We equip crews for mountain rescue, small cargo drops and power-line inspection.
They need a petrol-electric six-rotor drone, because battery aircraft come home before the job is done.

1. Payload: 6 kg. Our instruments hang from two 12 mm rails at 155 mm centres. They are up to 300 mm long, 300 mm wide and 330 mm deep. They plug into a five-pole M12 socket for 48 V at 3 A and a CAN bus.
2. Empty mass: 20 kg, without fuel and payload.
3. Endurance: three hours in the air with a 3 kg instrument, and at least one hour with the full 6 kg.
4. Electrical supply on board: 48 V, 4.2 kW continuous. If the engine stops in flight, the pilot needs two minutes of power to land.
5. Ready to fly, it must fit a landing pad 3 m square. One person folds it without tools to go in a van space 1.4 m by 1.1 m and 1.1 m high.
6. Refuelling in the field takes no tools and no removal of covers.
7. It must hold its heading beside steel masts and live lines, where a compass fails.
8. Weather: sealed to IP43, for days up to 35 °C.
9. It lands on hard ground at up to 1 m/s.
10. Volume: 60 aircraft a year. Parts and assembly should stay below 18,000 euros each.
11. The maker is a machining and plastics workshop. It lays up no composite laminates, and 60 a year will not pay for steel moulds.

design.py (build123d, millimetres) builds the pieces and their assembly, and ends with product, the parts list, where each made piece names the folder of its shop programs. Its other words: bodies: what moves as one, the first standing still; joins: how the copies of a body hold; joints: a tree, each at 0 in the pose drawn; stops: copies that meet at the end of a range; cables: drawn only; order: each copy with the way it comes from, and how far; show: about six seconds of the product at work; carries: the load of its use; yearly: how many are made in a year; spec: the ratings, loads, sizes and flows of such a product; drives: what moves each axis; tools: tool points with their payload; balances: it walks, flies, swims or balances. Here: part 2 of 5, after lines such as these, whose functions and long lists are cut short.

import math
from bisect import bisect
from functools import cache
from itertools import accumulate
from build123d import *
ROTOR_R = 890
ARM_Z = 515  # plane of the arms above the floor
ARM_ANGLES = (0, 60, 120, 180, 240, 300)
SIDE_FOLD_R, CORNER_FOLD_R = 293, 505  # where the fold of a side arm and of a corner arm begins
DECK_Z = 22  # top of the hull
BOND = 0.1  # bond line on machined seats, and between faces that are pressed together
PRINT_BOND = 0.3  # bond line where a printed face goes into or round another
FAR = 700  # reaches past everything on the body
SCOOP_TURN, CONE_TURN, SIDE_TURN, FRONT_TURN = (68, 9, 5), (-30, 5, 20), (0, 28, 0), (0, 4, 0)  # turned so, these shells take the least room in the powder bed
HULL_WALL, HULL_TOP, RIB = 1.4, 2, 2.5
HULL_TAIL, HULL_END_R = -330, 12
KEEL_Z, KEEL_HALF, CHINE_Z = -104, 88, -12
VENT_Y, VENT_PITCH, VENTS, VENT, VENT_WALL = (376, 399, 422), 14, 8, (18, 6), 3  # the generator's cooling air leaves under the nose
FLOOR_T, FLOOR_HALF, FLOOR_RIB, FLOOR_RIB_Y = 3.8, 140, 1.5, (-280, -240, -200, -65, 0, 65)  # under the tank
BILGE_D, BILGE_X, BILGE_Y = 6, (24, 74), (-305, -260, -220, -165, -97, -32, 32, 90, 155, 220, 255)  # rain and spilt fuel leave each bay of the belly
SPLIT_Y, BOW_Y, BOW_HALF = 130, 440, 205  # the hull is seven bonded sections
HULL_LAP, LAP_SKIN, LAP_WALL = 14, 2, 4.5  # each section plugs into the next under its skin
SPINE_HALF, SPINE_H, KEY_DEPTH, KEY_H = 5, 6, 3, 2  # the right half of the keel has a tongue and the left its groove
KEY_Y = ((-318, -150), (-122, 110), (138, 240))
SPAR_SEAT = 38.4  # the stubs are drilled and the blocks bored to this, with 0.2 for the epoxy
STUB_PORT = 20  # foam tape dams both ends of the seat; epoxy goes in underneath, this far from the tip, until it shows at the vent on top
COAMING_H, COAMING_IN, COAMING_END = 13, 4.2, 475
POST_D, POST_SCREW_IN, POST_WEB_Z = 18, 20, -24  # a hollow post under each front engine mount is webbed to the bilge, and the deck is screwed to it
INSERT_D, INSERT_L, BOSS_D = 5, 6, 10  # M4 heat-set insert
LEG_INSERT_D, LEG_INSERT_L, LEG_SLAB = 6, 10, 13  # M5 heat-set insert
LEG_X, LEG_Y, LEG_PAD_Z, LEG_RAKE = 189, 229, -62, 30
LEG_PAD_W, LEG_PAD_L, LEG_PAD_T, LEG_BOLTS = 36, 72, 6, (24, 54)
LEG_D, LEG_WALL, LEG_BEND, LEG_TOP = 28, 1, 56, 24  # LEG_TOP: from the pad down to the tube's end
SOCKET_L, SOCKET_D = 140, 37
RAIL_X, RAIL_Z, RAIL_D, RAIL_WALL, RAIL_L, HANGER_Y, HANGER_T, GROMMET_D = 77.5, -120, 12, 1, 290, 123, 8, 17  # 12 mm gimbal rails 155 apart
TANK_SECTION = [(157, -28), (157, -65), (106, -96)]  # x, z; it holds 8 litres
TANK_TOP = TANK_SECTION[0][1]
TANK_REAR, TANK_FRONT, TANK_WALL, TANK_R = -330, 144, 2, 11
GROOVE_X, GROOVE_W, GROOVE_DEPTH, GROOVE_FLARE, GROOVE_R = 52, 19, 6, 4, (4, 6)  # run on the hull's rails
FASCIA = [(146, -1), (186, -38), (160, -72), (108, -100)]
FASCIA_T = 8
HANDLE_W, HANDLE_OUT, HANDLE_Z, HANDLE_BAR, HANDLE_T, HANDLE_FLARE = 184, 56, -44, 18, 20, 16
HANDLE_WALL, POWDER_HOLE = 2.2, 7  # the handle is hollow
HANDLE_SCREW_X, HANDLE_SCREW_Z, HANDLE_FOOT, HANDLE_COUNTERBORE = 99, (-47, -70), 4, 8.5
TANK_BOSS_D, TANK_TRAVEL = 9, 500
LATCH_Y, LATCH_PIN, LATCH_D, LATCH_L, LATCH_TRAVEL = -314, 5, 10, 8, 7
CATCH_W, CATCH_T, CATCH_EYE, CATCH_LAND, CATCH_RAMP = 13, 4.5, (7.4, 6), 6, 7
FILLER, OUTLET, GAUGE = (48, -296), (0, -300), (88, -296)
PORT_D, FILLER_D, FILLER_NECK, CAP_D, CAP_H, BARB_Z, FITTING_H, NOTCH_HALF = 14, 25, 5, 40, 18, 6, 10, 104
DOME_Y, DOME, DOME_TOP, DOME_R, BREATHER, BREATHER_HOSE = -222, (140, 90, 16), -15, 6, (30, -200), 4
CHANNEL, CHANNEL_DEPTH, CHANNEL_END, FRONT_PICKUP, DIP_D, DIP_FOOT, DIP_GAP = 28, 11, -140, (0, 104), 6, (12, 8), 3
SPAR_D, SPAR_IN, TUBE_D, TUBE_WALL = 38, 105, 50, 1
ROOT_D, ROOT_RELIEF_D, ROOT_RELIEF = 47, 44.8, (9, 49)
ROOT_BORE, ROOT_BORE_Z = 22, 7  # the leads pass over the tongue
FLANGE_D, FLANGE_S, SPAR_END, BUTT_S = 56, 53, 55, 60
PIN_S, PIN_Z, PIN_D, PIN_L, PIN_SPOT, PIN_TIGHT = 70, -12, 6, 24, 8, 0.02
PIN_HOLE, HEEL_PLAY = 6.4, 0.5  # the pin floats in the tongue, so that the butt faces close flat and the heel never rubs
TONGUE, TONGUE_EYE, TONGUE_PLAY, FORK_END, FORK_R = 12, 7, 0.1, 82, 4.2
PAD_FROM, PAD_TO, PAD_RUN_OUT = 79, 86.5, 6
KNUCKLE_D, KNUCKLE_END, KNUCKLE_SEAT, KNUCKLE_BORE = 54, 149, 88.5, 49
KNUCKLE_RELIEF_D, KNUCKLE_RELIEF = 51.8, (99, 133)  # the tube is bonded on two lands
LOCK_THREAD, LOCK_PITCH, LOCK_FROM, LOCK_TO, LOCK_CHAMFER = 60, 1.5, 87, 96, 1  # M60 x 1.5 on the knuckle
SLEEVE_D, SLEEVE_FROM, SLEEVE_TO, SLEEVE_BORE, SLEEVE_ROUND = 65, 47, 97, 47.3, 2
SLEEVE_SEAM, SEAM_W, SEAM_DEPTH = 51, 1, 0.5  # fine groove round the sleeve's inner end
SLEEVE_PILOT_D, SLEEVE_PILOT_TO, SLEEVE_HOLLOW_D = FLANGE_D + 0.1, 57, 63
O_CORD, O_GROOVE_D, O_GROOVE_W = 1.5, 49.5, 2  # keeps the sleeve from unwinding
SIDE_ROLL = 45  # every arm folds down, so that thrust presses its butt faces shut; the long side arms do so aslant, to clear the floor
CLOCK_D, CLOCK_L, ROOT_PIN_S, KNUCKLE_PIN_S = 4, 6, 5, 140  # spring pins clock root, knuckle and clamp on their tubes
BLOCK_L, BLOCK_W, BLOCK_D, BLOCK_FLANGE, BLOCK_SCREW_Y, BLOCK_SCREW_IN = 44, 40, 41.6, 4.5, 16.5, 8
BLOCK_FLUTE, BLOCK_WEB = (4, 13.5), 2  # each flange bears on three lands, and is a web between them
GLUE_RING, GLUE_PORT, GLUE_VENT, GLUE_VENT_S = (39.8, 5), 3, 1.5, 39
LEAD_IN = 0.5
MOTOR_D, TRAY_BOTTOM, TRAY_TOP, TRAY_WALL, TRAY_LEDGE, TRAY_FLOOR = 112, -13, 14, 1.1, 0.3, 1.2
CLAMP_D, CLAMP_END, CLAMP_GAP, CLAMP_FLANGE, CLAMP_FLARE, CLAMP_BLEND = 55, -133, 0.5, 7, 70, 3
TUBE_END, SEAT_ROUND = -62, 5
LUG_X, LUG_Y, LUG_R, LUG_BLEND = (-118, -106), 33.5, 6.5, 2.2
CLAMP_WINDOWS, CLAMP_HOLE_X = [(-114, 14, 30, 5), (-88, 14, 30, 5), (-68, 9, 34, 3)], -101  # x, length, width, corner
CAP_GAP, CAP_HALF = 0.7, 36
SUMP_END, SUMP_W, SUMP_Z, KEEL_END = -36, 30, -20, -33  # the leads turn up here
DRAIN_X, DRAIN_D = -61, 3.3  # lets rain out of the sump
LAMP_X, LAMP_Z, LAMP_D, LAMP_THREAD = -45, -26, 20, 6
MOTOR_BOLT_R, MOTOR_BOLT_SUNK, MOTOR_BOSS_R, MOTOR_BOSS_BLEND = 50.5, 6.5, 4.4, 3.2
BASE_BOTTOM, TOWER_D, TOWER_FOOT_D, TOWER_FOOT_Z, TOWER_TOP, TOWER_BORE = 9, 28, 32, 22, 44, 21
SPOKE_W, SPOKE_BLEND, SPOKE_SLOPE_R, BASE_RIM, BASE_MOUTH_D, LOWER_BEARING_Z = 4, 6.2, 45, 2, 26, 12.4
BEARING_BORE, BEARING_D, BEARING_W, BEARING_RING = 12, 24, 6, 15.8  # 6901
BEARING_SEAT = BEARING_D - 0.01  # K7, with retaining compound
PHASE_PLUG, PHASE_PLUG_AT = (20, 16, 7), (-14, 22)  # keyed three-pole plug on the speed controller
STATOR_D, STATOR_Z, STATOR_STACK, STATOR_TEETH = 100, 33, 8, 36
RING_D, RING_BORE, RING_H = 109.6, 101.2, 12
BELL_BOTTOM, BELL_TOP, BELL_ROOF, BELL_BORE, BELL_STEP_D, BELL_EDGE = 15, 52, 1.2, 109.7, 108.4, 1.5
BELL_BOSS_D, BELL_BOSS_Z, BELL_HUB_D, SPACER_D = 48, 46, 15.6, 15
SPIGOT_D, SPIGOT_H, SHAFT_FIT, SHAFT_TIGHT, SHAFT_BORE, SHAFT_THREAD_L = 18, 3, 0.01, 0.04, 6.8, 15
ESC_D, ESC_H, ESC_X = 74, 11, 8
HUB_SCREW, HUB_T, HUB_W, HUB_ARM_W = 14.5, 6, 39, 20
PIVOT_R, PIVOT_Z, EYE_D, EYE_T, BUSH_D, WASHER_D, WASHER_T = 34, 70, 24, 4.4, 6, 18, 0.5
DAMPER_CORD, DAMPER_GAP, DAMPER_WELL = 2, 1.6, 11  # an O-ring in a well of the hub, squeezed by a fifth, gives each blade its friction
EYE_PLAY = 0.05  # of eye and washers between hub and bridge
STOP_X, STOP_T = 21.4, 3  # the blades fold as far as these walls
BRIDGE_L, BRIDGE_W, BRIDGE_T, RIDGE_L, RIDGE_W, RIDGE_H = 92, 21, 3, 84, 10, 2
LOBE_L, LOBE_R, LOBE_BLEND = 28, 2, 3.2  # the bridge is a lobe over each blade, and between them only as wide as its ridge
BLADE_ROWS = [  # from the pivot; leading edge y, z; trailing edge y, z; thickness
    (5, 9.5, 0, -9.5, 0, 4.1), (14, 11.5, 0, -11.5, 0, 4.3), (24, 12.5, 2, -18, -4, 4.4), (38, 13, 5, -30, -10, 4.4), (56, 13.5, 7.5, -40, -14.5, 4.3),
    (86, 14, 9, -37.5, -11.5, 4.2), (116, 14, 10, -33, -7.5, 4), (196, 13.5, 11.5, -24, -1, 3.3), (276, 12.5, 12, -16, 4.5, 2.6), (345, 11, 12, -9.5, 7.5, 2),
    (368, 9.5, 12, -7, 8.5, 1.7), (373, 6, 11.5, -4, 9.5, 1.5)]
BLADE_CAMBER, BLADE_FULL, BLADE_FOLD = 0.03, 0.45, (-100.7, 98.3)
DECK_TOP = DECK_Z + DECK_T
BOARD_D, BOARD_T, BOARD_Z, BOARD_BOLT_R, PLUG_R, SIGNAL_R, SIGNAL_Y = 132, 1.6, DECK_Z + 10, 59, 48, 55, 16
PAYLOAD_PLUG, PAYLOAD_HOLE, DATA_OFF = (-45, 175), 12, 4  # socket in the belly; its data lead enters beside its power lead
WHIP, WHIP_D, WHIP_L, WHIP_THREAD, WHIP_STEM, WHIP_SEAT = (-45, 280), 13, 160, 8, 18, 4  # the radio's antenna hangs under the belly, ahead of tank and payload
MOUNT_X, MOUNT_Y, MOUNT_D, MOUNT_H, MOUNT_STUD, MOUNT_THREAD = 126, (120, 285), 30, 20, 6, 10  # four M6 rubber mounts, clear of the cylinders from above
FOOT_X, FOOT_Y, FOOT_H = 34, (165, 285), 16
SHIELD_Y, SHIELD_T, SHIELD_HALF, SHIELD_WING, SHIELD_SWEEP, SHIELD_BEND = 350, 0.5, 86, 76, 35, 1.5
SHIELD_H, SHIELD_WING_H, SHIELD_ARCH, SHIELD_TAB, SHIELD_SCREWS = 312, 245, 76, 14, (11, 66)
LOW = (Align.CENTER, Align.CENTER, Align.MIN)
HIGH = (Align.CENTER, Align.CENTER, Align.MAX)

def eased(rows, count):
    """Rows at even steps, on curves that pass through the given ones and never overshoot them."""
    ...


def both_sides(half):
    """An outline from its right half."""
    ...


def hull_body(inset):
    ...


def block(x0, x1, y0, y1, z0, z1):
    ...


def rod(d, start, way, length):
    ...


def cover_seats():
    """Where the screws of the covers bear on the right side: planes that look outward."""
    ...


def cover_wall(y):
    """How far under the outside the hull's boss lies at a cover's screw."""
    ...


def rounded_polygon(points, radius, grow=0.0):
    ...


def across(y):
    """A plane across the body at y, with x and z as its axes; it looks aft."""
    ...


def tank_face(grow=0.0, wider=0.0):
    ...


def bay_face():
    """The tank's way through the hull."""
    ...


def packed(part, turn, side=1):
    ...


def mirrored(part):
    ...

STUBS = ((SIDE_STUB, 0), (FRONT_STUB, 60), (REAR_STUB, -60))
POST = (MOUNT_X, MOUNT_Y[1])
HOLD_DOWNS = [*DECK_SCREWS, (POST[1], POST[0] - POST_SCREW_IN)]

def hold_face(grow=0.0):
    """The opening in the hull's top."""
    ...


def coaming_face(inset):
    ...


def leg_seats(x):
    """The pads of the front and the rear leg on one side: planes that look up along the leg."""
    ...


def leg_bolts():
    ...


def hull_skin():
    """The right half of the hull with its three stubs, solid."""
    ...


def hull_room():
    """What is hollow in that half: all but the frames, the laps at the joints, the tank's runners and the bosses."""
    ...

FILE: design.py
@cache
def hull_half():
    with BuildPart() as hull:
        add(hull_skin())
        add(hull_room(), mode=Mode.SUBTRACT)
        extrude(Plane.XY.offset(DECK_Z - HULL_TOP - 0.5) * hold_face(), 5, dir=(0, 0, 1), mode=Mode.SUBTRACT)
        with BuildSketch(Plane((*POST, DECK_Z))):
            Circle(POST_D / 2)
            SlotCenterPoint((-POST_SCREW_IN / 2, 0), (0, 0), BOSS_D)
        extrude(amount=-BOSS_D)
        with BuildSketch(across(POST[1])):
            with Locations((POST[0], DECK_Z - BOSS_D)):
                Polygon((0, 0), (INSERT_D - POST_SCREW_IN, 0), (0, -2 * POST_SCREW_IN), align=None)
        extrude(amount=RIB / 2, both=True)
        add([rod(POST_D - 2 * HULL_WALL, (*POST, DECK_Z), (0, 0, -1), DECK_Z - KEEL_Z - 14), rod(BILGE_D, (*POST, 0), (0, 0, -1), -KEEL_Z)], mode=Mode.SUBTRACT)
        extrude(across(HULL_TAIL - 1) * bay_face(), 6, dir=(0, 1, 0), mode=Mode.SUBTRACT)
        add(block(-5, NOTCH_HALF, HULL_TAIL - 1, HULL_TAIL + 5, TANK_TOP, DOME_TOP + FITTING_H + 2), mode=Mode.SUBTRACT)  # the tank's fittings pass here, behind its fascia
        add([rod(BILGE_D, (x, y, KEEL_Z - 1), (0, 0, 1), 2 * FLOOR_T) for x in BILGE_X for y in BILGE_Y], mode=Mode.SUBTRACT)
        with BuildSketch():
            with Locations(*((VENT_PITCH, y) for y in VENT_Y)), GridLocations(VENT_PITCH, 1, VENTS, 1, align=(Align.MIN, Align.CENTER)):
                SlotOverall(*VENT, rotation=90)
        extrude(amount=KEEL_Z, mode=Mode.SUBTRACT)
        # coaming that locates the covers, with a boss for each of their screws
        with BuildSketch(Plane.XY.offset(DECK_Z - 0.5)):
            add(coaming_face(COAMING_IN))
            add(coaming_face(COAMING_IN + HULL_WALL), mode=Mode.SUBTRACT)
            Rectangle(FAR, 2 * FAR, align=(Align.MIN, Align.CENTER), mode=Mode.INTERSECT)
        extrude(amount=COAMING_H)
        for seat in cover_seats():
            add(rod(BOSS_D, seat.offset(-cover_wall(seat.origin.Y)).origin, -seat.z_dir, INSERT_L + 4))
            add(rod(INSERT_D, seat.origin, -seat.z_dir, INSERT_L + 8), mode=Mode.SUBTRACT)
        add([rod(INSERT_D, (x, y, DECK_Z), (0, 0, -1), 12) for y, x in HOLD_DOWNS], mode=Mode.SUBTRACT)
        add([seat * rod(LEG_INSERT_D, (x, y, -1), (0, 0, 1), LEG_INSERT_L + 2.5) for seat in leg_seats(LEG_X) for x, y in leg_bolts()], mode=Mode.SUBTRACT)
        for rows, angle in STUBS:
            add(rod(SPAR_SEAT, (0, 0, 0), Vector(1, 0, 0).rotate(Axis.Z, angle), FAR), mode=Mode.SUBTRACT)
            add([rod(d, (*about(angle, rows[-1][0] - STUB_PORT), 0), (0, 0, up), SPAR_D) for d, up in ((GLUE_PORT, -1), (GLUE_VENT, 1))], mode=Mode.SUBTRACT)
        # hangers for the payload rails
        for y in (HANGER_Y, -HANGER_Y):
            with BuildSketch(across(y + HANGER_T / 2)):
                with Locations((RAIL_X, RAIL_Z)):
                    Circle(GROMMET_D / 2 + 4)
                    Trapezoid(GROMMET_D + 18, KEEL_Z + 1 - RAIL_Z, 73, rotation=180, align=(Align.CENTER, Align.MAX))
                    Circle(GROMMET_D / 2, mode=Mode.SUBTRACT)
            extrude(amount=HANGER_T)
    return hull.part


def hull_plug(y0, y1, socket):
    """What lies inside the skin at a lap, or the socket for it."""
    play = PRINT_BOND if socket else 0
    return hull_body(LAP_SKIN + PRINT_BOND - play) & block(-FAR, FAR, y0 - play, y1 + play, -FAR, DECK_Z - HULL_TOP - BOND - PRINT_BOND + play)


def aft_of(y, socket):
    """What belongs to the section behind the joint at y; the one ahead plugs into it."""
    return block(-FAR, FAR, -FAR, y + BOND / 2 - socket * BOND, -FAR, FAR) - hull_plug(y - HULL_LAP, y + 1, socket)


def bow_side(socket):
    """What belongs to the bow; the front sections plug into it."""
    return block(-FAR, BOW_HALF - socket * PRINT_BOND, BOW_Y - BOND / 2 + socket * BOND, FAR, -FAR, FAR) - hull_plug(BOW_Y - 1, BOW_Y + HULL_LAP, socket)


@cache
def hull_piece(k):
    """The right half of the rear (0), the side (1) or the front section (2)."""
    joints = (-SPLIT_Y, SPLIT_Y)
    with BuildPart() as piece:
        add(hull_half())
        add(block(BOND / 2, FAR, -FAR, FAR, -FAR, FAR), mode=Mode.INTERSECT)
        if k < 2:
            add(aft_of(joints[k], True), mode=Mode.INTERSECT)
        else:
            add(bow_side(False), mode=Mode.SUBTRACT)
        if k:
            add(aft_of(joints[k - 1], False), mode=Mode.SUBTRACT)
    return piece.part


def keel_key(k, play):
    (y0, y1), z = KEY_Y[k], KEEL_Z + (SPINE_H - KEY_H) / 2
    return block(-KEY_DEPTH - play, 1, y0 - play, y1 + play, z - play, z + KEY_H + play)


def make_hull_bow():
    with BuildPart() as piece:
        add(hull_half())
        add(bow_side(True), mode=Mode.INTERSECT)
        mirror(about=Plane.YZ)
    return piece.part


def make_hull_front_right():
    with BuildPart() as piece:
        add(hull_piece(2))
        add(keel_key(2, 0))
    return packed(piece.part, FRONT_TURN)


def make_hull_front_left():
    with BuildPart() as piece:
        add(mirrored(hull_piece(2)))
        add(keel_key(2, PRINT_BOND), mode=Mode.SUBTRACT)
        add(rod(PAYLOAD_HOLE + 2 * PRINT_BOND, (*PAYLOAD_PLUG, KEEL_Z - 1), (0, 0, 1), 4), mode=Mode.SUBTRACT)
        with Locations((*WHIP, KEEL_Z)):  # flat seat for the radio's antenna
            Cylinder(WHIP_D / 2 + 3, WHIP_SEAT, align=LOW)
            Cylinder(WHIP_THREAD / 2 + PRINT_BOND, WHIP_SEAT, align=LOW, mode=Mode.SUBTRACT)
    return packed(piece.part, FRONT_TURN, -1)


def make_hull_side_right():
    with BuildPart() as piece:
        add(hull_piece(1))
        add(keel_key(1, 0))
    return packed(piece.part, SIDE_TURN)


def make_hull_side_left():
    with BuildPart() as piece:
        add(mirrored(hull_piece(1)))
        add(keel_key(1, PRINT_BOND), mode=Mode.SUBTRACT)
    return packed(piece.part, SIDE_TURN, -1)


def make_hull_rear_right():
    with BuildPart() as piece:
        add(hull_piece(0))
        add(keel_key(0, 0))
        with Locations((GROOVE_X, LATCH_Y, KEEL_Z + LATCH_L)):  # boss for the tank's latch
            Cylinder(LATCH_D, LATCH_L - 1, align=HIGH)
            Cylinder(LATCH_D / 2 + PRINT_BOND, LATCH_L + 1, align=HIGH, mode=Mode.SUBTRACT)
    return piece.part


def make_hull_rear_left():
    with BuildPart() as piece:
        add(mirrored(hull_piece(0)))
        add(keel_key(0, PRINT_BOND), mode=Mode.SUBTRACT)
    return piece.part


# ================================================================ legs and payload rails
def leg_corners():
    """The hoop's centre line in y and z, before its corners are rounded."""
    rake, skid_z = math.radians(LEG_RAKE), LEG_D / 2 - ARM_Z
    top = (LEG_Y + LEG_TOP * math.sin(rake), LEG_PAD_Z - LEG_TOP * math.cos(rake))
    heel = (LEG_Y + (LEG_PAD_Z - skid_z) * math.tan(rake), skid_z)
    return [(-top[0], top[1]), (-heel[0], heel[1]), heel, top]


def make_leg_hoop():
    with BuildPart() as hoop:
        with BuildLine(Plane.YZ) as path:
            FilletPolyline(*leg_corners(), radius=LEG_BEND)
        with BuildSketch(Plane(path.wire() @ 0, z_dir=path.wire() % 0)):
            Circle(LEG_D / 2)
            Circle(LEG_D / 2 - LEG_WALL, mode=Mode.SUBTRACT)
        sweep(path=path.wire())
    return hoop.part


def make_leg_socket():
    bore, wall = LEG_D / 2 + PRINT_BOND, SOCKET_D / 2
    with BuildPart() as socket:
        with BuildSketch():
            RectangleRounded(LEG_PAD_W, LEG_PAD_L, 9)
            with Locations(*leg_bolts()):
                Circle(2.75, mode=Mode.SUBTRACT)
        extrude(amount=-LEG_PAD_T)
        with BuildSketch(Plane.XZ):
            with BuildLine():
                neck = Spline((wall, 34 - SOCKET_L), (bore + 1.2, -SOCKET_L), tangents=((0, -1), (-0.05, -1)))
                Polyline(neck @ 1, (bore + LEAD_IN, -SOCKET_L), (bore, LEAD_IN - SOCKET_L), (bore, -LEG_TOP), (0, -LEG_TOP), (0, 0), (wall - 1, 0), (wall - 1, -LEG_PAD_T), neck @ 0)
            make_face()
        revolve(axis=Axis.Z)
        with BuildSketch(Plane.YZ):
            Polygon((LEG_PAD_L / 2 - 2, -1), (2 - LEG_PAD_L / 2, -1), (2 - LEG_PAD_L / 2, -LEG_PAD_T), (-bore - 2, -3 * LEG_TOP), (-bore - 2, 2 - LEG_TOP), (bore + 2, 2 - LEG_TOP),
                    (bore + 2, -3 * LEG_TOP), (LEG_PAD_L / 2 - 2, -LEG_PAD_T), align=None)
        extrude(amount=2, both=True)
        Cylinder(LEG_D / 2 - LEG_WALL, LEG_TOP + 1, align=HIGH, mode=Mode.SUBTRACT)
    return socket.part


def tube(d, wall, length):
    with BuildPart() as stock:
        with BuildSketch(Plane.YZ):
            Circle(d / 2)
            Circle(d / 2 - wall, mode=Mode.SUBTRACT)
        extrude(amount=length)
    return stock.part


def make_payload_rail():
    return tube(RAIL_D, RAIL_WALL, RAIL_L)


def turned(profile, axis=Axis.Z):
    """A body of revolution from (radius, place along the axis) corners."""
    with BuildPart() as body:
        with BuildSketch(Plane.XZ if axis == Axis.Z else Plane.XY):
            Polygon(*([(a, r) for r, a in profile] if axis == Axis.X else profile), align=None)
        revolve(axis=axis)
    return body.part


def make_grommet(bore, hole, wall, lip):
    """For a hole in a wall that stands on z = 0."""
    inside, seat, rim = bore / 2, hole / 2, hole / 2 + 1.5
    return turned([(inside, -lip), (rim, -lip), (rim, 0), (seat, 0), (seat, wall), (rim, wall), (rim, wall + lip), (inside, wall + lip)])


# ================================================================ tank
def groove_face(width, depth, inset):
    """Across a groove in a face that lies along y = 0; floor and lips are rounded."""
    half, lip = width / 2, width / 2 + GROOVE_FLARE
    with BuildSketch() as face:
        Polygon(*both_sides([(lip + 10, -depth), (lip + 10, -0.2), (lip, -0.2), (half, depth)]), align=None)
        for x, radius in zip((half, lip), GROOVE_R):
            fillet([v for v in face.vertices() if abs(abs(v.X) - x) < 0.001], radius)
        if inset:
            offset(amount=inset)
    return face.sketch


def tank_body(inset):
    """The tank's outside, or inset by the wall its room."""
    with BuildPart() as dome:
        with BuildSketch(Plane((0, DOME_Y, DOME_TOP - inset))):
            RectangleRounded(*(size - 2 * inset for size in DOME[:2]), DOME[2] - inset)
        extrude(amount=TANK_TOP - DOME_TOP - 1, taper=-3)
        fillet(dome.faces().sort_by(Axis.Z)[-1].edges(), DOME_R - inset)
    middle = (CHANNEL_END + FRONT_PICKUP[1]) / 2
    with BuildPart() as channel:
        with BuildSketch(across(CHANNEL_END)) as section:
            with Locations(Location((0, TANK_TOP), 180)):
                add(groove_face(CHANNEL, CHANNEL_DEPTH, inset))
            split(bisect_by=Plane.YZ)
        extrude(amount=CHANNEL_END - middle)
        revolve(section.sketch, Axis((0, CHANNEL_END, 0), (0, 0, -1)), 90)
        mirror(about=Plane.YZ)
        mirror(about=across(middle))
    with BuildPart() as body:
        extrude(across(TANK_FRONT - inset) * tank_face(-inset), TANK_FRONT - TANK_REAR - 2 * inset, dir=(0, -1, 0))
        fillet([e for end in (0, -1) for e in body.faces().sort_by(Axis.Y)[end].edges()], TANK_R - inset)
        add(dome.part)
        lips = [e for wire in body.faces().filter_by(Plane.XY).filter_by(lambda f: abs(f.center().Z - TANK_TOP + inset) < 0.001)[0].inner_wires() for e in wire.edges()]
        fillet(lips, GROOVE_R[0] + inset)
        add(channel.part, mode=Mode.SUBTRACT)
        with BuildSketch(across(TANK_FRONT + 1)):
            with Locations(*((x, TANK_SECTION[-1][1]) for x in (GROOVE_X, -GROOVE_X))):
                add(groove_face(GROOVE_W, GROOVE_DEPTH, inset))
        extrude(amount=TANK_FRONT - TANK_REAR + 2, mode=Mode.SUBTRACT)
    return body.part


HANDLE_SCREWS = [(s * HANDLE_SCREW_X, z) for s in (1, -1) for z in HANDLE_SCREW_Z]
CHANNEL_Z = TANK_TOP - CHANNEL_DEPTH
TANK_PORTS = [((*FILLER, TANK_TOP), FILLER_D), *((place, PORT_D) for place in ((*OUTLET, TANK_TOP), (*GAUGE, TANK_TOP), (*BREATHER, DOME_TOP), (*FRONT_PICKUP, CHANNEL_Z)))]


def make_tank():
    with BuildPart() as tank:
        add(tank_body(0))
        add(tank_body(TANK_WALL), mode=Mode.SUBTRACT)
        add([rod(d, place, (0, 0, -1), 2 * TANK_WALL) for place, d in TANK_PORTS], mode=Mode.SUBTRACT)
        add([rod(TANK_BOSS_D, (x, TANK_REAR, z), (0, 1, 0), 2 * TANK_WALL) for x, z in HANDLE_SCREWS], mode=Mode.SUBTRACT)
    return tank.part


TONGUE_TOP = TANK_SECTION[-1][1] + GROOVE_DEPTH - 0.5


def make_tank_fascia():
    outline, plate, root, heel = both_sides(FASCIA)[::-1], 1.6, HULL_TAIL - FASCIA_T + 1, LATCH_Y + CATCH_LAND
    with BuildPart() as fascia:
        extrude(across(HULL_TAIL) * rounded_polygon(outline, 26), FASCIA_T, dir=(0, -1, 0))
        chamfer(fascia.faces().sort_by(Axis.Y)[0].edges(), 1)
        extrude(across(HULL_TAIL) * rounded_polygon(outline, 26, -plate), FASCIA_T - plate, dir=(0, -1, 0), mode=Mode.SUBTRACT)
        add([rod(12, (x, TANK_REAR - 1, z), (0, -1, 0), FASCIA_T - 2) for x, z in HANDLE_SCREWS])
        add([rod(4.5, (x, TANK_REAR, z), (0, -1, 0), FASCIA_T) for x, z in HANDLE_SCREWS], mode=Mode.SUBTRACT)
        with BuildSketch(Plane.YZ.offset(GROOVE_X)):  # the tongue's ramp presses the latch's pin down until it springs into the eye
            Polygon((root, TONGUE_TOP), (root, TONGUE_TOP - CATCH_T), (heel, TONGUE_TOP - CATCH_T), (heel + CATCH_RAMP, TONGUE_TOP - 1), (heel + CATCH_RAMP, TONGUE_TOP), align=None)
        extrude(amount=CATCH_W / 2, both=True)
        with BuildSketch(Plane((GROOVE_X, LATCH_Y, TONGUE_TOP))):
            SlotOverall(*CATCH_EYE)
        extrude(amount=-CATCH_T, mode=Mode.SUBTRACT)
    return fascia.part


def handle_plan(inset):
    """Outside, both roots flare into the fascia."""
    face, half = HULL_TAIL - FASCIA_T, HANDLE_W / 2
    with BuildSketch() as plan:
        Polygon((-half, face), (-half + 14, face - HANDLE_OUT), (half - 14, face - HANDLE_OUT), (half, face), align=None)
        fillet(plan.vertices().group_by(Axis.Y)[0], 26)
        if not inset:
            with Locations((0, face - HANDLE_FOOT)):
                Rectangle(HANDLE_W + 2 * HANDLE_FLARE, HANDLE_T, align=(Align.CENTER, Align.MIN))
            fillet([v for v in plan.vertices() if abs(v.Y - face + HANDLE_FOOT) < 0.001 and abs(v.X) < half], HANDLE_FLARE)
        with BuildSketch(mode=Mode.SUBTRACT) as grip:
            with Locations((0, face)):
                Rectangle(HANDLE_W - 2 * HANDLE_BAR - 22, HANDLE_OUT - HANDLE_BAR, align=(Align.CENTER, Align.MAX))
            fillet(grip.vertices().group_by(Axis.Y)[0], 9)
            with Locations((0, face)):
                Rectangle(HANDLE_W - 2 * HANDLE_BAR - 22, HANDLE_T, align=(Align.CENTER, Align.MIN))
        if inset:
            offset(amount=-inset)
    return Plane.XY.offset(HANDLE_Z) * plan.sketch


def make_tank_handle():
    face, half = HULL_TAIL - FASCIA_T, HANDLE_W / 2
    with BuildPart() as handle:
        extrude(handle_plan(0), HANDLE_T / 2, both=True)
        fillet([e for end in (0, -1) for e in handle.faces().sort_by(Axis.Z)[end].edges()], 4)
        split(bisect_by=across(face))
        with BuildSketch(*(Plane.YZ.offset(s * (half - HANDLE_BAR)) for s in (1, -1))):  # gussets that blend into the bar
            with BuildLine():
                upper = TangentArc((face - 28, HANDLE_Z + HANDLE_T / 2 - 0.5), (face - 1, HANDLE_Z + 22), tangent=(12, 1))
                lower = TangentArc((face - 32, HANDLE_Z - HANDLE_T / 2 + 0.5), (face - 1, HANDLE_Z - 30), tangent=(12, -1))
                Polyline(upper @ 1, (face, HANDLE_Z + 22), (face, HANDLE_Z - 30), lower @ 1)
                Line(lower @ 0, upper @ 0)
            make_face()
        extrude(amount=HANDLE_BAR / 2 - 2, both=True)
        with BuildSketch(across(face)):
            with Locations(*((s * (HANDLE_SCREW_X - 8), sum(HANDLE_SCREW_Z) / 2) for s in (1, -1))):
                RectangleRounded(28, 36, 5)
        extrude(amount=HANDLE_FOOT)
        with Locations(across(face - HANDLE_OUT)), Locations(*HANDLE_SCREWS):
            CounterBoreHole(2.25, HANDLE_COUNTERBORE / 2, HANDLE_OUT - HANDLE_FOOT)
        extrude(handle_plan(HANDLE_WALL), HANDLE_T / 2 - HANDLE_WALL, both=True, mode=Mode.SUBTRACT)
        add([rod(POWDER_HOLE, (s * (half - HANDLE_BAR + 2), face, HANDLE_Z), (0, -1, 0), 2 * HANDLE_WALL) for s in (1, -1)], mode=Mode.SUBTRACT)
    return handle.part


def make_tank_boss():
    """Its brass thread is blind, so no fuel passes the handle's screws."""
    seat = TANK_BOSS_D / 2
    return turned([(2, 1), (seat + 2.5, 1), (seat + 2.5, 0), (seat, 0), (seat, -14), (0, -14), (0, -12), (2, -12)])


def make_filler_cap():
    with BuildPart() as cap:
        add(turned([(0, -FILLER_NECK), (FILLER_D / 2, -FILLER_NECK), (FILLER_D / 2, 0), (CAP_D / 2 - 2, 0), (CAP_D / 2 - 2, 4), (CAP_D / 2, 4), (CAP_D / 2, CAP_H - 2), (CAP_D / 2 - 4, CAP_H), (0, CAP_H)]))
        with Locations((0, 0, 6)), PolarLocations(CAP_D / 2 + 2, 8):
            Cylinder(4, 14, align=LOW, mode=Mode.SUBTRACT)
    return cap.part


def make_tank_fitting(barbs, seat_z=None):
    """A spin-welded elbow with its barbs, coupling or plug: diameter, length and angle. From a seat at that height, a straight tube reaches down to the tank's floor."""
    with BuildPart() as fitting:
        add(turned([(0, -TANK_WALL - 1), (PORT_D / 2, -TANK_WALL - 1), (PORT_D / 2, 0), (10, 0), (10, 2), (6.5, 2), (6.5, FITTING_H - 1), (5.5, FITTING_H), (0, FITTING_H)]))
        add([rod(d, (0, 0, BARB_Z), (*about(angle, 1), 0), length) for d, length, angle in barbs])
        if seat_z:
            with Locations((0, 0, TANK_SECTION[-1][1] + TANK_WALL + DIP_GAP - seat_z)) as foot:
                Cylinder(DIP_D / 2, -foot.locations[0].position.Z, align=LOW)
                Cylinder(DIP_FOOT[0] / 2, DIP_FOOT[1], align=LOW)
    return fitting.part


OUTLET_L, BARB_L, GAUGE_L = 34, 16, 18
LATCH_Z = KEEL_Z - BOND


def make_latch_body():
    bore = LATCH_PIN / 2 + 0.05
    return turned([(bore, LATCH_L), (LATCH_D / 2, LATCH_L), (LATCH_D / 2, 0), (7, 0), (7, -8), (bore, -8)])


def make_latch_pin():
    tip = TONGUE_TOP - 1 - LATCH_Z
    return turned([(0, tip), (LATCH_PIN / 2 - 0.6, tip), (LATCH_PIN / 2, tip - 0.6), (LATCH_PIN / 2, -8), (5, -8), (5, -14), (9, -17), (9, -21), (0, -22)])


# ================================================================ arms
def radial(d, s, turn, r):
    """A hole through one wall of a tube along x, out to the radius r; at no turn it is underneath."""
    return rod(d, (s, 0, 0), Vector(0, 0, -1).rotate(Axis.X, turn), r + 1)


def fold_roll(fold_r):
    return SIDE_ROLL if fold_r == SIDE_FOLD_R else 0

def make_spar(fold_r):
    """Chamfered at both ends, and drilled for the block's screw and the root's pin."""
    with BuildPart() as spar:
        add(tube(SPAR_D, TUBE_WALL, fold_r + SPAR_END - SPAR_IN))
        chamfer([e for e in spar.edges().filter_by(GeomType.CIRCLE) if e.radius > SPAR_D / 2 - 0.1], LEAD_IN)
        add([radial(3.1, BLOCK_SCREW_IN, 180, SPAR_D / 2), radial(CLOCK_D, fold_r + ROOT_PIN_S - SPAR_IN, fold_roll(fold_r), SPAR_D / 2)], mode=Mode.SUBTRACT)
    return spar.part


def make_arm_tube(fold_r):
    """Drilled for the knuckle's pin and the clamp's."""
    start = fold_r + KNUCKLE_SEAT
    with BuildPart() as arm:
        add(tube(TUBE_D, TUBE_WALL, ROTOR_R + TUBE_END - start))
        add([radial(CLOCK_D, KNUCKLE_PIN_S - KNUCKLE_SEAT, fold_roll(fold_r), TUBE_D / 2), radial(CLOCK_D, ROTOR_R + CLAMP_HOLE_X - start, 180, TUBE_D / 2)], mode=Mode.SUBTRACT)
    return arm.part


def make_clock_pin():
    """Hangs from z = 0."""
    return turned([(1.2, 0), (CLOCK_D / 2, 0), (CLOCK_D / 2, 0.6 - CLOCK_L), (CLOCK_D / 2 - 0.3, -CLOCK_L), (1.2, -CLOCK_L)])


BLOCK_SCREWS = [(x, y) for x in (BLOCK_SCREW_IN, BLOCK_L - BLOCK_SCREW_IN) for y in (BLOCK_SCREW_Y, -BLOCK_SCREW_Y)]


def block_section(bore):
    with BuildSketch() as section:
        with GridLocations(1, 2 * DECK_Z - BLOCK_FLANGE, 1, 2):
            RectangleRounded(BLOCK_W, BLOCK_FLANGE, 0.5)
        with GridLocations(sum(BLOCK_FLUTE), 2 * DECK_Z, 2, 2):
            RectangleRounded(BLOCK_FLUTE[1] - BLOCK_FLUTE[0], 2 * (BLOCK_FLANGE - BLOCK_WEB), 0.5, mode=Mode.SUBTRACT)
        Circle(BLOCK_D / 2)
        fillet([v for v in section.vertices() if abs(v.X) < SPAR_D / 2 and abs(abs(v.Y) - DECK_Z + BLOCK_FLANGE) < 0.001], 1)
        Circle(bore / 2, mode=Mode.SUBTRACT)
    return section.sketch


def make_spar_block():
    (ring_d, ring_w), seat = GLUE_RING, SPAR_SEAT / 2
    with BuildPart() as part:
        extrude(Plane.YZ * block_section(SPAR_SEAT), BLOCK_L, dir=(1, 0, 0))
        add(turned([(0, BLOCK_L - LEAD_IN), (seat, BLOCK_L - LEAD_IN), (seat + LEAD_IN, BLOCK_L), (0, BLOCK_L)], Axis.X), mode=Mode.SUBTRACT)
        add(rod(ring_d, ((BLOCK_L - ring_w) / 2, 0, 0), (1, 0, 0), ring_w), mode=Mode.SUBTRACT)
        add([radial(GLUE_PORT, BLOCK_L / 2, 180, DECK_Z), radial(GLUE_VENT, GLUE_VENT_S, 180, DECK_Z)], mode=Mode.SUBTRACT)
        add([rod(3, (x, y, s * DECK_Z), (0, 0, -s), BLOCK_FLANGE + 0.5) for x, y in BLOCK_SCREWS for s in (1, -1)], mode=Mode.SUBTRACT)
        add(radial(3, BLOCK_SCREW_IN, 180, DECK_Z), mode=Mode.SUBTRACT)  # the screw here clocks the spar, sets its depth and plugs its hole against the epoxy
    return part.part


TONGUE_END, FORK_TOP, PAD_Z = PIN_S + TONGUE_EYE, PIN_Z + TONGUE_EYE, PIN_Z - (PIN_S - BUTT_S)
HEEL_R = PIN_S - BUTT_S - HEEL_PLAY


def tongue_section():
    with BuildSketch() as section:
        with Locations((0, PAD_Z)):
            Rectangle(TONGUE, FORK_TOP - PAD_Z, align=(Align.CENTER, Align.MIN))
    return section.sketch


def make_fold_root():
    seat, collar, flange, relief, c = SPAR_D / 2 + BOND, ROOT_D / 2, FLANGE_D / 2, ROOT_RELIEF_D / 2, LEAD_IN
    with BuildPart() as root:
        add(turned([(seat + c, 0), (collar - c, 0), (collar, c), (collar, FLANGE_S), (flange - c, FLANGE_S), (flange, FLANGE_S + c), (flange, BUTT_S),
                    (0, BUTT_S), (0, SPAR_END), (seat, SPAR_END), (seat, ROOT_RELIEF[1]), (relief, ROOT_RELIEF[1]), (relief, ROOT_RELIEF[0]), (seat, ROOT_RELIEF[0]), (seat, c)], Axis.X))
        extrude(Plane.YZ.offset(BUTT_S) * tongue_section(), TONGUE_END - BUTT_S, dir=(1, 0, 0))
        chamfer(root.faces().sort_by(Axis.X)[-1].edges(), c)
        add(rod(ROOT_BORE, (SPAR_END, 0, ROOT_BORE_Z), (1, 0, 0), BUTT_S - SPAR_END), mode=Mode.SUBTRACT)
        add(rod(PIN_HOLE, (PIN_S, -TONGUE, PIN_Z), (0, 1, 0), 2 * TONGUE), mode=Mode.SUBTRACT)
        add(radial(CLOCK_D, ROOT_PIN_S, 0, collar), mode=Mode.SUBTRACT)
    return root.part


def knuckle_pocket(cheeks):
    """The way of the leads over the fork, seen along the arm; it reaches down on both sides of that width."""
    with BuildSketch() as pocket:
        Circle(KNUCKLE_BORE / 2)
        with Locations((0, FORK_TOP)):
            Rectangle(cheeks, KNUCKLE_D, align=(Align.CENTER, Align.MAX), mode=Mode.SUBTRACT)
        fillet(pocket.vertices().group_by(Axis.Y)[0], FORK_R)
    return pocket.sketch


def make_fold_knuckle():
    seat, collar, thread, c, k = TUBE_D / 2 + BOND, KNUCKLE_D / 2, LOCK_THREAD / 2, LEAD_IN, LOCK_CHAMFER
    with BuildPart() as knuckle:
        add(turned([(0, BUTT_S), (collar, BUTT_S), (collar, LOCK_FROM), (thread - k, LOCK_FROM), (thread, LOCK_FROM + k), (thread, LOCK_TO - k), (thread - k, LOCK_TO), (collar, LOCK_TO),
                    (collar, KNUCKLE_END - c), (collar - c, KNUCKLE_END), (seat + c, KNUCKLE_END), (seat, KNUCKLE_END - c), (seat, KNUCKLE_SEAT), (0, KNUCKLE_SEAT)], Axis.X))
        add(rod(KNUCKLE_RELIEF_D, (KNUCKLE_RELIEF[0], 0, 0), (1, 0, 0), KNUCKLE_RELIEF[1] - KNUCKLE_RELIEF[0]), mode=Mode.SUBTRACT)
        add(radial(CLOCK_D, KNUCKLE_PIN_S, 0, collar), mode=Mode.SUBTRACT)
        for cheeks, end in ((PIN_L, FORK_END), (KNUCKLE_D, KNUCKLE_SEAT)):
            extrude(Plane.YZ.offset(BUTT_S) * knuckle_pocket(cheeks), end - BUTT_S, dir=(1, 0, 0), mode=Mode.SUBTRACT)
        add(block(BUTT_S, FORK_END, -TONGUE / 2 - TONGUE_PLAY, TONGUE / 2 + TONGUE_PLAY, -KNUCKLE_D, 0), mode=Mode.SUBTRACT)
        add(block(BUTT_S, PAD_TO, -KNUCKLE_D, KNUCKLE_D, -KNUCKLE_D, PAD_Z), mode=Mode.SUBTRACT)
        with BuildSketch(Plane.XZ):  # the heel is relieved from above the pin round to the pad
            with Locations((PIN_S, PIN_Z)):
                Rectangle(HEEL_R + 1, HEEL_R + 1, align=(Align.MAX, Align.MAX))
                Circle(HEEL_R, mode=Mode.SUBTRACT)
            with Locations((PIN_S - HEEL_R - PAD_RUN_OUT, PIN_Z)):
                Circle(PAD_RUN_OUT)
            with Locations(((PIN_S + PAD_FROM) / 2, PIN_Z - HEEL_R - PAD_RUN_OUT)):
                SlotCenterToCenter(PAD_FROM - PIN_S, 2 * PAD_RUN_OUT)
        extrude(amount=KNUCKLE_D, both=True, mode=Mode.SUBTRACT)
        add(rod(PIN_D - PIN_TIGHT, (PIN_S, -KNUCKLE_D, PIN_Z), (0, 1, 0), 2 * KNUCKLE_D), mode=Mode.SUBTRACT)
        add(rod(PIN_SPOT, (PIN_S, PIN_L / 2, PIN_Z), (0, 1, 0), KNUCKLE_D), mode=Mode.SUBTRACT)
    return knuckle.part


O_RING_S = (SLEEVE_FROM + FLANGE_S) / 2


def make_lock_sleeve():
    """A union nut: its lip bears behind the root's flange and its thread draws the knuckle on to the butt face, with 1 kN for 10 N m by hand."""
    lip, pilot, thread, outside, hollow = SLEEVE_BORE / 2, SLEEVE_PILOT_D / 2, LOCK_THREAD / 2, SLEEVE_D / 2, SLEEVE_HOLLOW_D / 2
    with BuildPart() as sleeve:
        add(turned([(lip, SLEEVE_FROM), (outside, SLEEVE_FROM), (outside, SLEEVE_TO - LEAD_IN), (outside - LEAD_IN, SLEEVE_TO), (thread + LEAD_IN, SLEEVE_TO), (thread, SLEEVE_TO - LEAD_IN),
                    (thread, LOCK_FROM), (hollow, LOCK_FROM), (hollow, SLEEVE_PILOT_TO), (pilot, SLEEVE_PILOT_TO), (pilot, FLANGE_S), (lip, FLANGE_S)], Axis.X))
        fillet(sleeve.faces().sort_by(Axis.X)[0].outer_wire().edges(), SLEEVE_ROUND)
        add(rod(O_GROOVE_D, (O_RING_S - O_GROOVE_W / 2, 0, 0), (1, 0, 0), O_GROOVE_W), mode=Mode.SUBTRACT)
        add(tube(SLEEVE_D + 2, SEAM_DEPTH + 1, SEAM_W).moved(Pos(SLEEVE_SEAM, 0, 0)), mode=Mode.SUBTRACT)
    return sleeve.part


def make_o_ring(bore, cord):
    with BuildPart() as ring:
        Torus((bore + cord) / 2, cord / 2)
    return ring.part


def make_fold_pin():
    return turned([(0, 0), (PIN_D / 2 - 0.5, 0), (PIN_D / 2, 0.5), (PIN_D / 2, PIN_L - 0.5), (PIN_D / 2 - 0.5, PIN_L), (0, PIN_L)])


# ================================================================ rotor drives
LUGS = [(x, s * LUG_Y) for x in LUG_X for s in (1, -1)]
MOTOR_BOLTS = [(MOTOR_BOLT_R * math.cos(a), MOTOR_BOLT_R * math.sin(a)) for a in (math.radians(45 + 90 * k) for k in range(4))]
HUB_SCREWS = [(sx * HUB_SCREW, sy * HUB_SCREW) for sx in (1, -1) for sy in (1, -1)]
TRAY_BORE = MOTOR_D - 2 * TRAY_WALL


@cache
def tray_plan():
    with BuildSketch() as plan:
        Circle(MOTOR_D / 2)
        Rectangle(-CLAMP_END, CLAMP_D, align=(Align.MAX, Align.CENTER))
        fillet([v for v in plan.vertices() if CLAMP_END < v.X < 0], CLAMP_FLARE)
        with Locations(*LUGS):
            Circle(LUG_R)
        with Locations((sum(LUG_X) / 2, 0)):
            Rectangle(LUG_X[1] - LUG_X[0] + 2 * LUG_R, 2 * LUG_Y)
        roots = [v for v in plan.vertices() if LUG_X[0] - LUG_R - 1 < v.X < LUG_X[1] + LUG_R + 1 and abs(abs(v.Y) - LUG_Y) > 0.1]
        fillet(roots, LUG_BLEND)
    return plan.sketch


@cache
def cap_plan():
    with BuildSketch() as plan:
        add(tray_plan())
        Circle(MOTOR_D / 2 + CAP_GAP, mode=Mode.SUBTRACT)
        with Locations((0, CAP_HALF), Location((0, -CAP_HALF), 180)):
            Rectangle(MOTOR_D + 40, 20, align=(Align.CENTER, Align.MIN), mode=Mode.SUBTRACT)
    return plan.sketch


def clamp_section(flange):
    """Half of the clamp across the tube, above z = 0: a barrel that blends into its flange."""
    with BuildSketch() as section:
        Circle(CLAMP_D / 2)
        Rectangle(MOTOR_D + 2, 2 * flange)
        fillet([v for v in section.vertices() if abs(v.X) < CLAMP_D / 2 and v.Y > 1], CLAMP_BLEND)
        with Locations((0, CLAMP_GAP)):
            Rectangle(2 * MOTOR_D, CLAMP_D, align=(Align.CENTER, Align.MIN), mode=Mode.INTERSECT)
    return section.sketch


@cache
def tray_pocket():
    with BuildSketch() as pocket:
        Circle(TRAY_BORE / 2 - TRAY_LEDGE)
        with PolarLocations(MOTOR_BOLT_R, 4, 45):
            Circle(MOTOR_BOSS_R, mode=Mode.SUBTRACT)
            Rectangle(10, 2 * MOTOR_BOSS_R, align=(Align.MIN, Align.CENTER), mode=Mode.SUBTRACT)
        fillet([v for v in pocket.vertices() if abs(math.hypot(v.X, v.Y) - TRAY_BORE / 2 + TRAY_LEDGE) < 0.01 and min(abs(v.X), abs(v.Y)) > 1], MOTOR_BOSS_BLEND)
    return pocket.sketch


def make_motor_tray():
    """Holds the speed controller, carries the motor, and runs out into the lower half of the tube clamp."""
    with BuildPart() as seat:
        add(rod(TUBE_D, (CLAMP_END - 1, 0, 0), (1, 0, 0), TUBE_END + SEAT_ROUND - CLAMP_END + 1))
        fillet(seat.faces().sort_by(Axis.X)[-1].edges(), SEAT_ROUND)
    with BuildPart() as tray:
        extrude(Plane((CLAMP_END, 0, 0), x_dir=(0, -1, 0), z_dir=(1, 0, 0)) * clamp_section(-TRAY_BOTTOM), KEEL_END - CLAMP_END, dir=(1, 0, 0))
        extrude(tray_plan(), CLAMP_D, dir=(0, 0, -1), mode=Mode.INTERSECT)
        extrude(Plane.XY.offset(TRAY_BOTTOM) * tray_plan(), -TRAY_BOTTOM - CLAMP_GAP, dir=(0, 0, 1))
        with Locations((0, 0, TRAY_TOP)):
            Cylinder(MOTOR_D / 2, TRAY_TOP + CLAMP_GAP, align=HIGH)
            Cylinder(TRAY_BORE / 2, TRAY_TOP - BASE_BOTTOM, align=HIGH, mode=Mode.SUBTRACT)
        extrude(Plane.XY.offset(TRAY_BOTTOM + TRAY_FLOOR) * tray_pocket(), CLAMP_D, dir=(0, 0, 1), mode=Mode.SUBTRACT)
        add(seat.part, mode=Mode.SUBTRACT)
        with BuildSketch(Plane.XY.offset(SUMP_Z)):
            with Locations((SUMP_END, 0)):
                RectangleRounded(SUMP_END - TUBE_END + 6, SUMP_W, 5.5, align=(Align.MAX, Align.CENTER))
        extrude(amount=CLAMP_D, mode=Mode.SUBTRACT)
        add(block(LAMP_X - LAMP_D / 2 - 2, 0, -CLAMP_D, CLAMP_D, -CLAMP_D, LAMP_Z), mode=Mode.SUBTRACT)
        add(rod(LAMP_THREAD, (LAMP_X, 0, SUMP_Z), (0, 0, -1), 10), mode=Mode.SUBTRACT)
        add(rod(DRAIN_D, (DRAIN_X, 0, SUMP_Z), (0, 0, -1), 10), mode=Mode.SUBTRACT)
        add([rod(4, (x, y, 0), (0, 0, -1), CLAMP_D) for x, y in LUGS], mode=Mode.SUBTRACT)
        with BuildSketch():  # the cap's two large windows are repeated underneath
            for x, length, width, corner in CLAMP_WINDOWS[:2]:
                with Locations((x, 0)):
                    RectangleRounded(length, width, corner)
        extrude(amount=-CLAMP_D, mode=Mode.SUBTRACT)
        with Locations(Plane((0, 0, TRAY_BOTTOM), z_dir=(0, 0, -1))), Locations(*MOTOR_BOLTS):
            CounterBoreHole(1.7, 3, MOTOR_BOLT_SUNK)
    return tray.part


def make_clamp_cap():
    with BuildPart() as cap:
        extrude(Plane.YZ.offset(CLAMP_END) * clamp_section(CLAMP_FLANGE), -CLAMP_END, dir=(1, 0, 0))
        extrude(cap_plan(), CLAMP_D, dir=(0, 0, 1), mode=Mode.INTERSECT)
        add(rod(TUBE_D, (CLAMP_END, 0, 0), (1, 0, 0), -CLAMP_END), mode=Mode.SUBTRACT)
        with BuildSketch():
            for x, length, width, corner in CLAMP_WINDOWS:
                with Locations((x, 0)):
                    RectangleRounded(length, width, corner)
            with Locations(*LUGS):
                Circle(2.25)
            with Locations((CLAMP_HOLE_X, 0)):
                Circle(CLOCK_D / 2)
        extrude(amount=CLAMP_D, mode=Mode.SUBTRACT)
    return cap.part


UPPER_BEARING_Z = TOWER_TOP - BEARING_W
BASE_D = TRAY_BORE - 0.1


def base_window():
    """Between two spokes, toward +x; the motor's leads pass here."""
    with BuildSketch() as window:
        Circle(BASE_D / 2 - BASE_RIM)
        Circle(TOWER_FOOT_D / 2, mode=Mode.SUBTRACT)
        with Locations(Location((SPOKE_W / math.sqrt(2), 0), -45)):
            Rectangle(BASE_D, BASE_D, align=(Align.MIN, Align.MIN), mode=Mode.INTERSECT)
        fillet([v for v in window.vertices() if abs(v.Y) > 1], SPOKE_BLEND)
    return window.sketch


def make_motor_base():
    seat, c = BEARING_SEAT / 2, 0.3
    with BuildPart() as base:
        add(turned([(BASE_MOUTH_D / 2, BASE_BOTTOM), (BASE_D / 2 - LEAD_IN, BASE_BOTTOM), (BASE_D / 2, BASE_BOTTOM + LEAD_IN), (BASE_D / 2, TRAY_TOP), (SPOKE_SLOPE_R, TRAY_TOP),
                    (TOWER_FOOT_D / 2 + 1, TOWER_FOOT_Z), (TOWER_D / 2 - 0.02, TOWER_FOOT_Z), (TOWER_D / 2 - 0.02, TOWER_TOP - LEAD_IN), (TOWER_D / 2 - LEAD_IN, TOWER_TOP),
                    (seat + c, TOWER_TOP), (seat, TOWER_TOP - c), (seat, UPPER_BEARING_Z), (TOWER_BORE / 2, UPPER_BEARING_Z), (TOWER_BORE / 2, LOWER_BEARING_Z + BEARING_W),
                    (seat, LOWER_BEARING_Z + BEARING_W), (seat, LOWER_BEARING_Z)]))
        with BuildSketch(Plane.XY.offset(BASE_BOTTOM)):
            with PolarLocations(0, len(MOTOR_BOLTS)):
                add(base_window())
        extrude(amount=TOWER_FOOT_Z - BASE_BOTTOM, mode=Mode.SUBTRACT)
        with Locations((0, 0, TRAY_TOP)), Locations(*MOTOR_BOLTS):
            Hole(1.5)
    return base.part


BELL_HUB_Z = TOWER_TOP
RING_TOP = STATOR_Z + RING_H / 2


def make_motor_bell():
    outside, roof, bore = MOTOR_D / 2, BELL_TOP - BELL_ROOF, BEARING_BORE / 2
    with BuildPart() as bell:
        add(turned([(bore + 0.3, BELL_TOP), (outside - BELL_EDGE, BELL_TOP), (outside, BELL_TOP - BELL_EDGE), (outside, BELL_BOTTOM), (BELL_BORE / 2 + 0.3, BELL_BOTTOM),
                    (BELL_BORE / 2, BELL_BOTTOM + 0.3), (BELL_BORE / 2, RING_TOP), (BELL_STEP_D / 2, RING_TOP), (BELL_STEP_D / 2, roof), (BELL_BOSS_D / 2, roof),
                    (BELL_BOSS_D / 2, BELL_BOSS_Z), (BELL_HUB_D / 2, BELL_BOSS_Z), (BELL_HUB_D / 2, BELL_HUB_Z), (bore, BELL_HUB_Z), (bore, BELL_TOP - 0.3)]))
        with Locations((0, 0, BELL_TOP)), Locations(*HUB_SCREWS):
            Hole(2)
    return bell.part


SHAFT_END = LOWER_BEARING_Z + 0.5


def make_motor_shaft():
    """Pressed into the bell; its head centres the propeller hub."""
    journal, tight, head, top = (BEARING_BORE + SHAFT_FIT) / 2, (BEARING_BORE + SHAFT_TIGHT) / 2, SPIGOT_D / 2 - 0.02, BELL_TOP + SPIGOT_H
    return turned([(4, SHAFT_END), (journal - LEAD_IN, SHAFT_END), (journal, SHAFT_END + LEAD_IN), (journal, BELL_HUB_Z), (tight, BELL_HUB_Z + 0.3), (tight, BELL_TOP), (head, BELL_TOP),
                   (head, top - LEAD_IN), (head - LEAD_IN, top), (SHAFT_BORE / 2, top), (SHAFT_BORE / 2, SHAFT_END + SHAFT_THREAD_L), (4, SHAFT_END + SHAFT_THREAD_L)])


def ring(d, bore, height, z=0.0):
    return turned([(bore / 2, z), (d / 2, z), (d / 2, z + height), (bore / 2, z + height)])


SPACER_Z = LOWER_BEARING_Z + BEARING_W


def make_bearing_spacer():
    """As long as the land between the base's two seats, so that the shaft's screw clamps the inner rings and not the balls."""
    return ring(SPACER_D, BEARING_BORE + 0.1, UPPER_BEARING_Z - SPACER_Z)


def make_bearing_inner():
    bore, c = BEARING_BORE / 2, 0.3
    return turned([(bore + c, 0), (BEARING_RING / 2, 0), (BEARING_RING / 2, BEARING_W), (bore + c, BEARING_W), (bore, BEARING_W - c), (bore, c)])


def make_bearing_outer():
    """With its two seals."""
    rim, lip, seal, c = BEARING_D / 2, BEARING_RING / 2 + 0.05, TOWER_BORE / 2, 0.3
    return turned([(seal, 0), (rim - c, 0), (rim, c), (rim, BEARING_W - c), (rim - c, BEARING_W), (seal, BEARING_W), (seal, BEARING_W - c), (lip, BEARING_W - c), (lip, c), (seal, c)])


def wound_stator(d, stack, teeth, yoke_d, bore):
    """A frameless stator about z = 0: laminations, a coil on each tooth, and a spoked carrier."""
    coil = (d - yoke_d) / 2 - 3
    with BuildPart() as stator:
        with BuildSketch():
            Circle(d / 2)
            with PolarLocations(d / 2, teeth, 180 / teeth):
                Rectangle(d - yoke_d, 1.4, mode=Mode.SUBTRACT)
            with PolarLocations((yoke_d + bore) / 4 - 1, 6):
                Circle((yoke_d - bore) / 4 - 4, mode=Mode.SUBTRACT)
        extrude(amount=stack / 2, both=True)
        with PolarLocations(yoke_d / 2 + 1 + coil / 2, teeth):
            Box(coil, math.pi * yoke_d / teeth - 1.6, stack + 8)
    return stator.part


def make_motor_stator():
    with BuildPart() as stator:
        with Locations((0, 0, STATOR_Z)):
            add(wound_stator(STATOR_D, STATOR_STACK, STATOR_TEETH, 72, TOWER_D))
        with Locations((0, 0, TOWER_FOOT_Z)):
            Cylinder(TOWER_FOOT_D / 2 + 1, 18, align=LOW)
            Cylinder(TOWER_D / 2, 20, align=LOW, mode=Mode.SUBTRACT)
    return stator.part


def magnet_ring(d, bore, height, poles):
    with BuildPart() as magnets:
        with BuildSketch():
            Circle(d / 2)
            Circle(bore / 2, mode=Mode.SUBTRACT)
            with PolarLocations(bore / 2, poles):
                Rectangle(4, 1.2, mode=Mode.SUBTRACT)
        extrude(amount=height / 2, both=True)
    return magnets.part


def make_speed_controller():
    """With the keyed plugs of its supply, toward the tube, and of the motor, on top."""
    with BuildPart() as esc:
        Cylinder(ESC_D / 2, ESC_H, align=LOW)
        chamfer(esc.edges().sort_by(Axis.Z)[-1], 1)
        with Locations((-ESC_D / 2 + 3, 0, 0)):
            Box(6, 22, ESC_H, align=LOW)
        with BuildSketch(Plane((*PHASE_PLUG_AT, ESC_H))) as plug:
            Rectangle(*PHASE_PLUG[:2])
            chamfer(plug.vertices().group_by(Axis.X)[0], 2)
        extrude(amount=PHASE_PLUG[2])
    return esc.part


def make_arm_lamp():
    with BuildPart() as lamp:
        Cylinder(LAMP_D / 2, 19, align=HIGH)
        fillet(lamp.edges().sort_by(Axis.Z)[0], 7)
        Cylinder(LAMP_THREAD / 2, SUMP_Z - LAMP_Z, align=LOW)
    return lamp.part


WASHER_Z = PIVOT_Z - EYE_T / 2 - WASHER_T
PAD_TOP, WELL_Z = WASHER_Z - EYE_PLAY, WASHER_Z - DAMPER_GAP
BRIDGE_Z = PIVOT_Z + EYE_T / 2 + WASHER_T
STOP_TOP = BRIDGE_Z - 0.2
PIVOTS = [(PIVOT_R, 0), (-PIVOT_R, 0)]


@cache
def hub_plan():
    """It tapers from the four screws to the two pivots."""
    corner, end = HUB_W / 2 - HUB_SCREW, HUB_ARM_W / 2
    reach = PIVOT_R - HUB_SCREW
    lean = math.atan2(HUB_SCREW, reach) - math.asin((end - corner) / math.hypot(HUB_SCREW, reach))
    flank = [(x + r * math.sin(lean), y + r * math.cos(lean)) for x, y, r in ((HUB_SCREW, HUB_SCREW, corner), (PIVOT_R, 0, end))]
    with BuildSketch() as plan:
        RectangleRounded(HUB_W, HUB_W, corner)
        SlotCenterToCenter(2 * PIVOT_R, HUB_ARM_W)
        Polygon(*both_sides([*((x, -y) for x, y in flank), *flank[::-1]]), align=None)
    return plan.sketch


def make_propeller_hub():
    with BuildPart() as hub:
        extrude(Plane.XY.offset(BELL_TOP) * hub_plan(), HUB_T, dir=(0, 0, 1))
        with BuildSketch(Plane.XY.offset(BELL_TOP + HUB_T)):
            SlotCenterToCenter(2 * PIVOT_R, HUB_ARM_W)
            Rectangle(2 * (STOP_X - STOP_T), HUB_W, mode=Mode.SUBTRACT)
        extrude(amount=PAD_TOP - BELL_TOP - HUB_T)
        with Locations((0, 0, PAD_TOP)), GridLocations(2 * STOP_X - STOP_T, 1, 2, 1):
            Box(STOP_T, HUB_ARM_W, STOP_TOP - PAD_TOP, align=LOW)
        with Locations((0, 0, BRIDGE_Z)):
            Hole(SPIGOT_D / 2)
            with Locations(*HUB_SCREWS):
                Hole(2.25)
            with Locations(*PIVOTS):
                CounterBoreHole(2, DAMPER_WELL / 2, BRIDGE_Z - WELL_Z)
    return hub.part


def bridge_plan():
    neck = BRIDGE_L / 2 - LOBE_L
    with BuildSketch() as plan:
        SlotOverall(BRIDGE_L, BRIDGE_W)
        with GridLocations(1, RIDGE_W + BRIDGE_W, 1, 2):
            Rectangle(2 * neck, BRIDGE_W, mode=Mode.SUBTRACT)
        for half, radius in ((RIDGE_W / 2, LOBE_BLEND), (BRIDGE_W / 2, LOBE_R)):
            fillet([v for v in plan.vertices() if abs(abs(v.X) - neck) < 0.001 and abs(abs(v.Y) - half) < 0.001], radius)
    return plan.sketch


def make_hub_bridge():
    with BuildPart() as bridge:
        extrude(bridge_plan(), BRIDGE_T, dir=(0, 0, 1))
        with BuildSketch():
            SlotOverall(RIDGE_L, RIDGE_W)
        extrude(amount=BRIDGE_T + RIDGE_H)
        with Locations(*PIVOTS):
            Hole(2.05)
    return bridge.part


BUSH_L, BUSH_OD, BUSH_BORE = BRIDGE_Z - WELL_Z, BUSH_D - 0.1, 4.1


def make_blade_bush():
    """The pivot bolt clamps it tight between hub and bridge."""
    return turned([(BUSH_BORE / 2, 0), (BUSH_OD / 2, 0), (BUSH_OD / 2, BUSH_L - 0.3), (BUSH_OD / 2 - 0.3, BUSH_L), (BUSH_BORE / 2, BUSH_L)])


def blade_curves(hand):
    """For each station of the blade, its upper and its lower curve from the leading to the trailing edge."""
    rows = eased(BLADE_ROWS[:5], 8)[:-1] + eased(BLADE_ROWS[4:-2], 14)[:-1] + eased(BLADE_ROWS[-3:], 5)
    curves = []
    for x, y0, z0, y1, z1, thick in rows:
        foil = min(max((x - BLADE_ROWS[1][0]) / 30, 0), 1)
        pair = []
        for side in (1, -1):
            points = []
            for u in (math.pi * k / 8 for k in range(9)):
                along, swell = (1 - math.cos(u)) / 2, math.sin(u) * (1 + 0.35 * foil * math.cos(u) + BLADE_FULL * (1 - foil) * math.cos(u) ** 2)
                points.append(Vector(x, hand * (y0 + (y1 - y0) * along), z0 + (z1 - z0) * along + foil * BLADE_CAMBER * (y0 - y1) * math.sin(u) ** 2 + side * thick / 2 * swell))
            ends = [Vector(0, 0, way * side * thick * math.pi / 16 * (1 + 0.35 * foil * way + BLADE_FULL * (1 - foil))) for way in (1, -1)]
            pair.append(Edge.make_spline(points, ends, parameters=list(range(9)), scale=False))
        curves.append(pair)
    return curves


def blade_eye():
    return ring(EYE_D, BUSH_D, EYE_T, -EYE_T / 2)


def make_blade(hand):
    """hand 1 turns anticlockwise seen from above. Woven carbon on a foam core, solid at the root, round a bonded steel eye."""
    with BuildPart() as blade:
        add(Solid.make_loft([Wire(pair) for pair in blade_curves(hand)]))
        add(blade_eye())
    return blade.part


def make_blade_ccw():
    return make_blade(1)


def make_blade_cw():
    return make_blade(-1)


# ================================================================ decks
def about(angle, r, side=0.0):
    """x and y of a place r along the arm at that angle and beside it."""
    a = math.radians(angle)
    return r * math.cos(a) - side * math.sin(a), r * math.sin(a) + side * math.cos(a)


SPAR_SCREWS = [about(a, SPAR_IN + x, y) for a in ARM_ANGLES for x, y in BLOCK_SCREWS]
CLOCK_SCREWS = [about(a, SPAR_IN + BLOCK_SCREW_IN) for a in ARM_ANGLES]
GLUE_WAYS = [about(a, SPAR_IN + s) for a in ARM_ANGLES for s in (BLOCK_L / 2, GLUE_VENT_S)]
RIM_SCREWS = [(s * x, y) for s in (1, -1) for y, x in HOLD_DOWNS]
MOUNTS = [(s * MOUNT_X, y) for s in (1, -1) for y in MOUNT_Y]
FEET = [(s * FOOT_X, y) for s in (1, -1) for y in FOOT_Y]
BOARD_BOLTS = [about(a + 30, BOARD_BOLT_R) for a in ARM_ANGLES]
SHIELD_KNEE = SHIELD_BEND + SHIELD_T
SHIELD_WING_PLANE = Plane((SHIELD_HALF, SHIELD_Y - SHIELD_BEND, DECK_TOP)).rotated((0, 0, -SHIELD_SWEEP))
SHIELD_BOLTS = [(s * p.X, p.Y) for s in (1, -1) for p in (SHIELD_WING_PLANE.from_local_coords((u, SHIELD_KNEE + SHIELD_TAB - 6)) for u in SHIELD_SCREWS)]
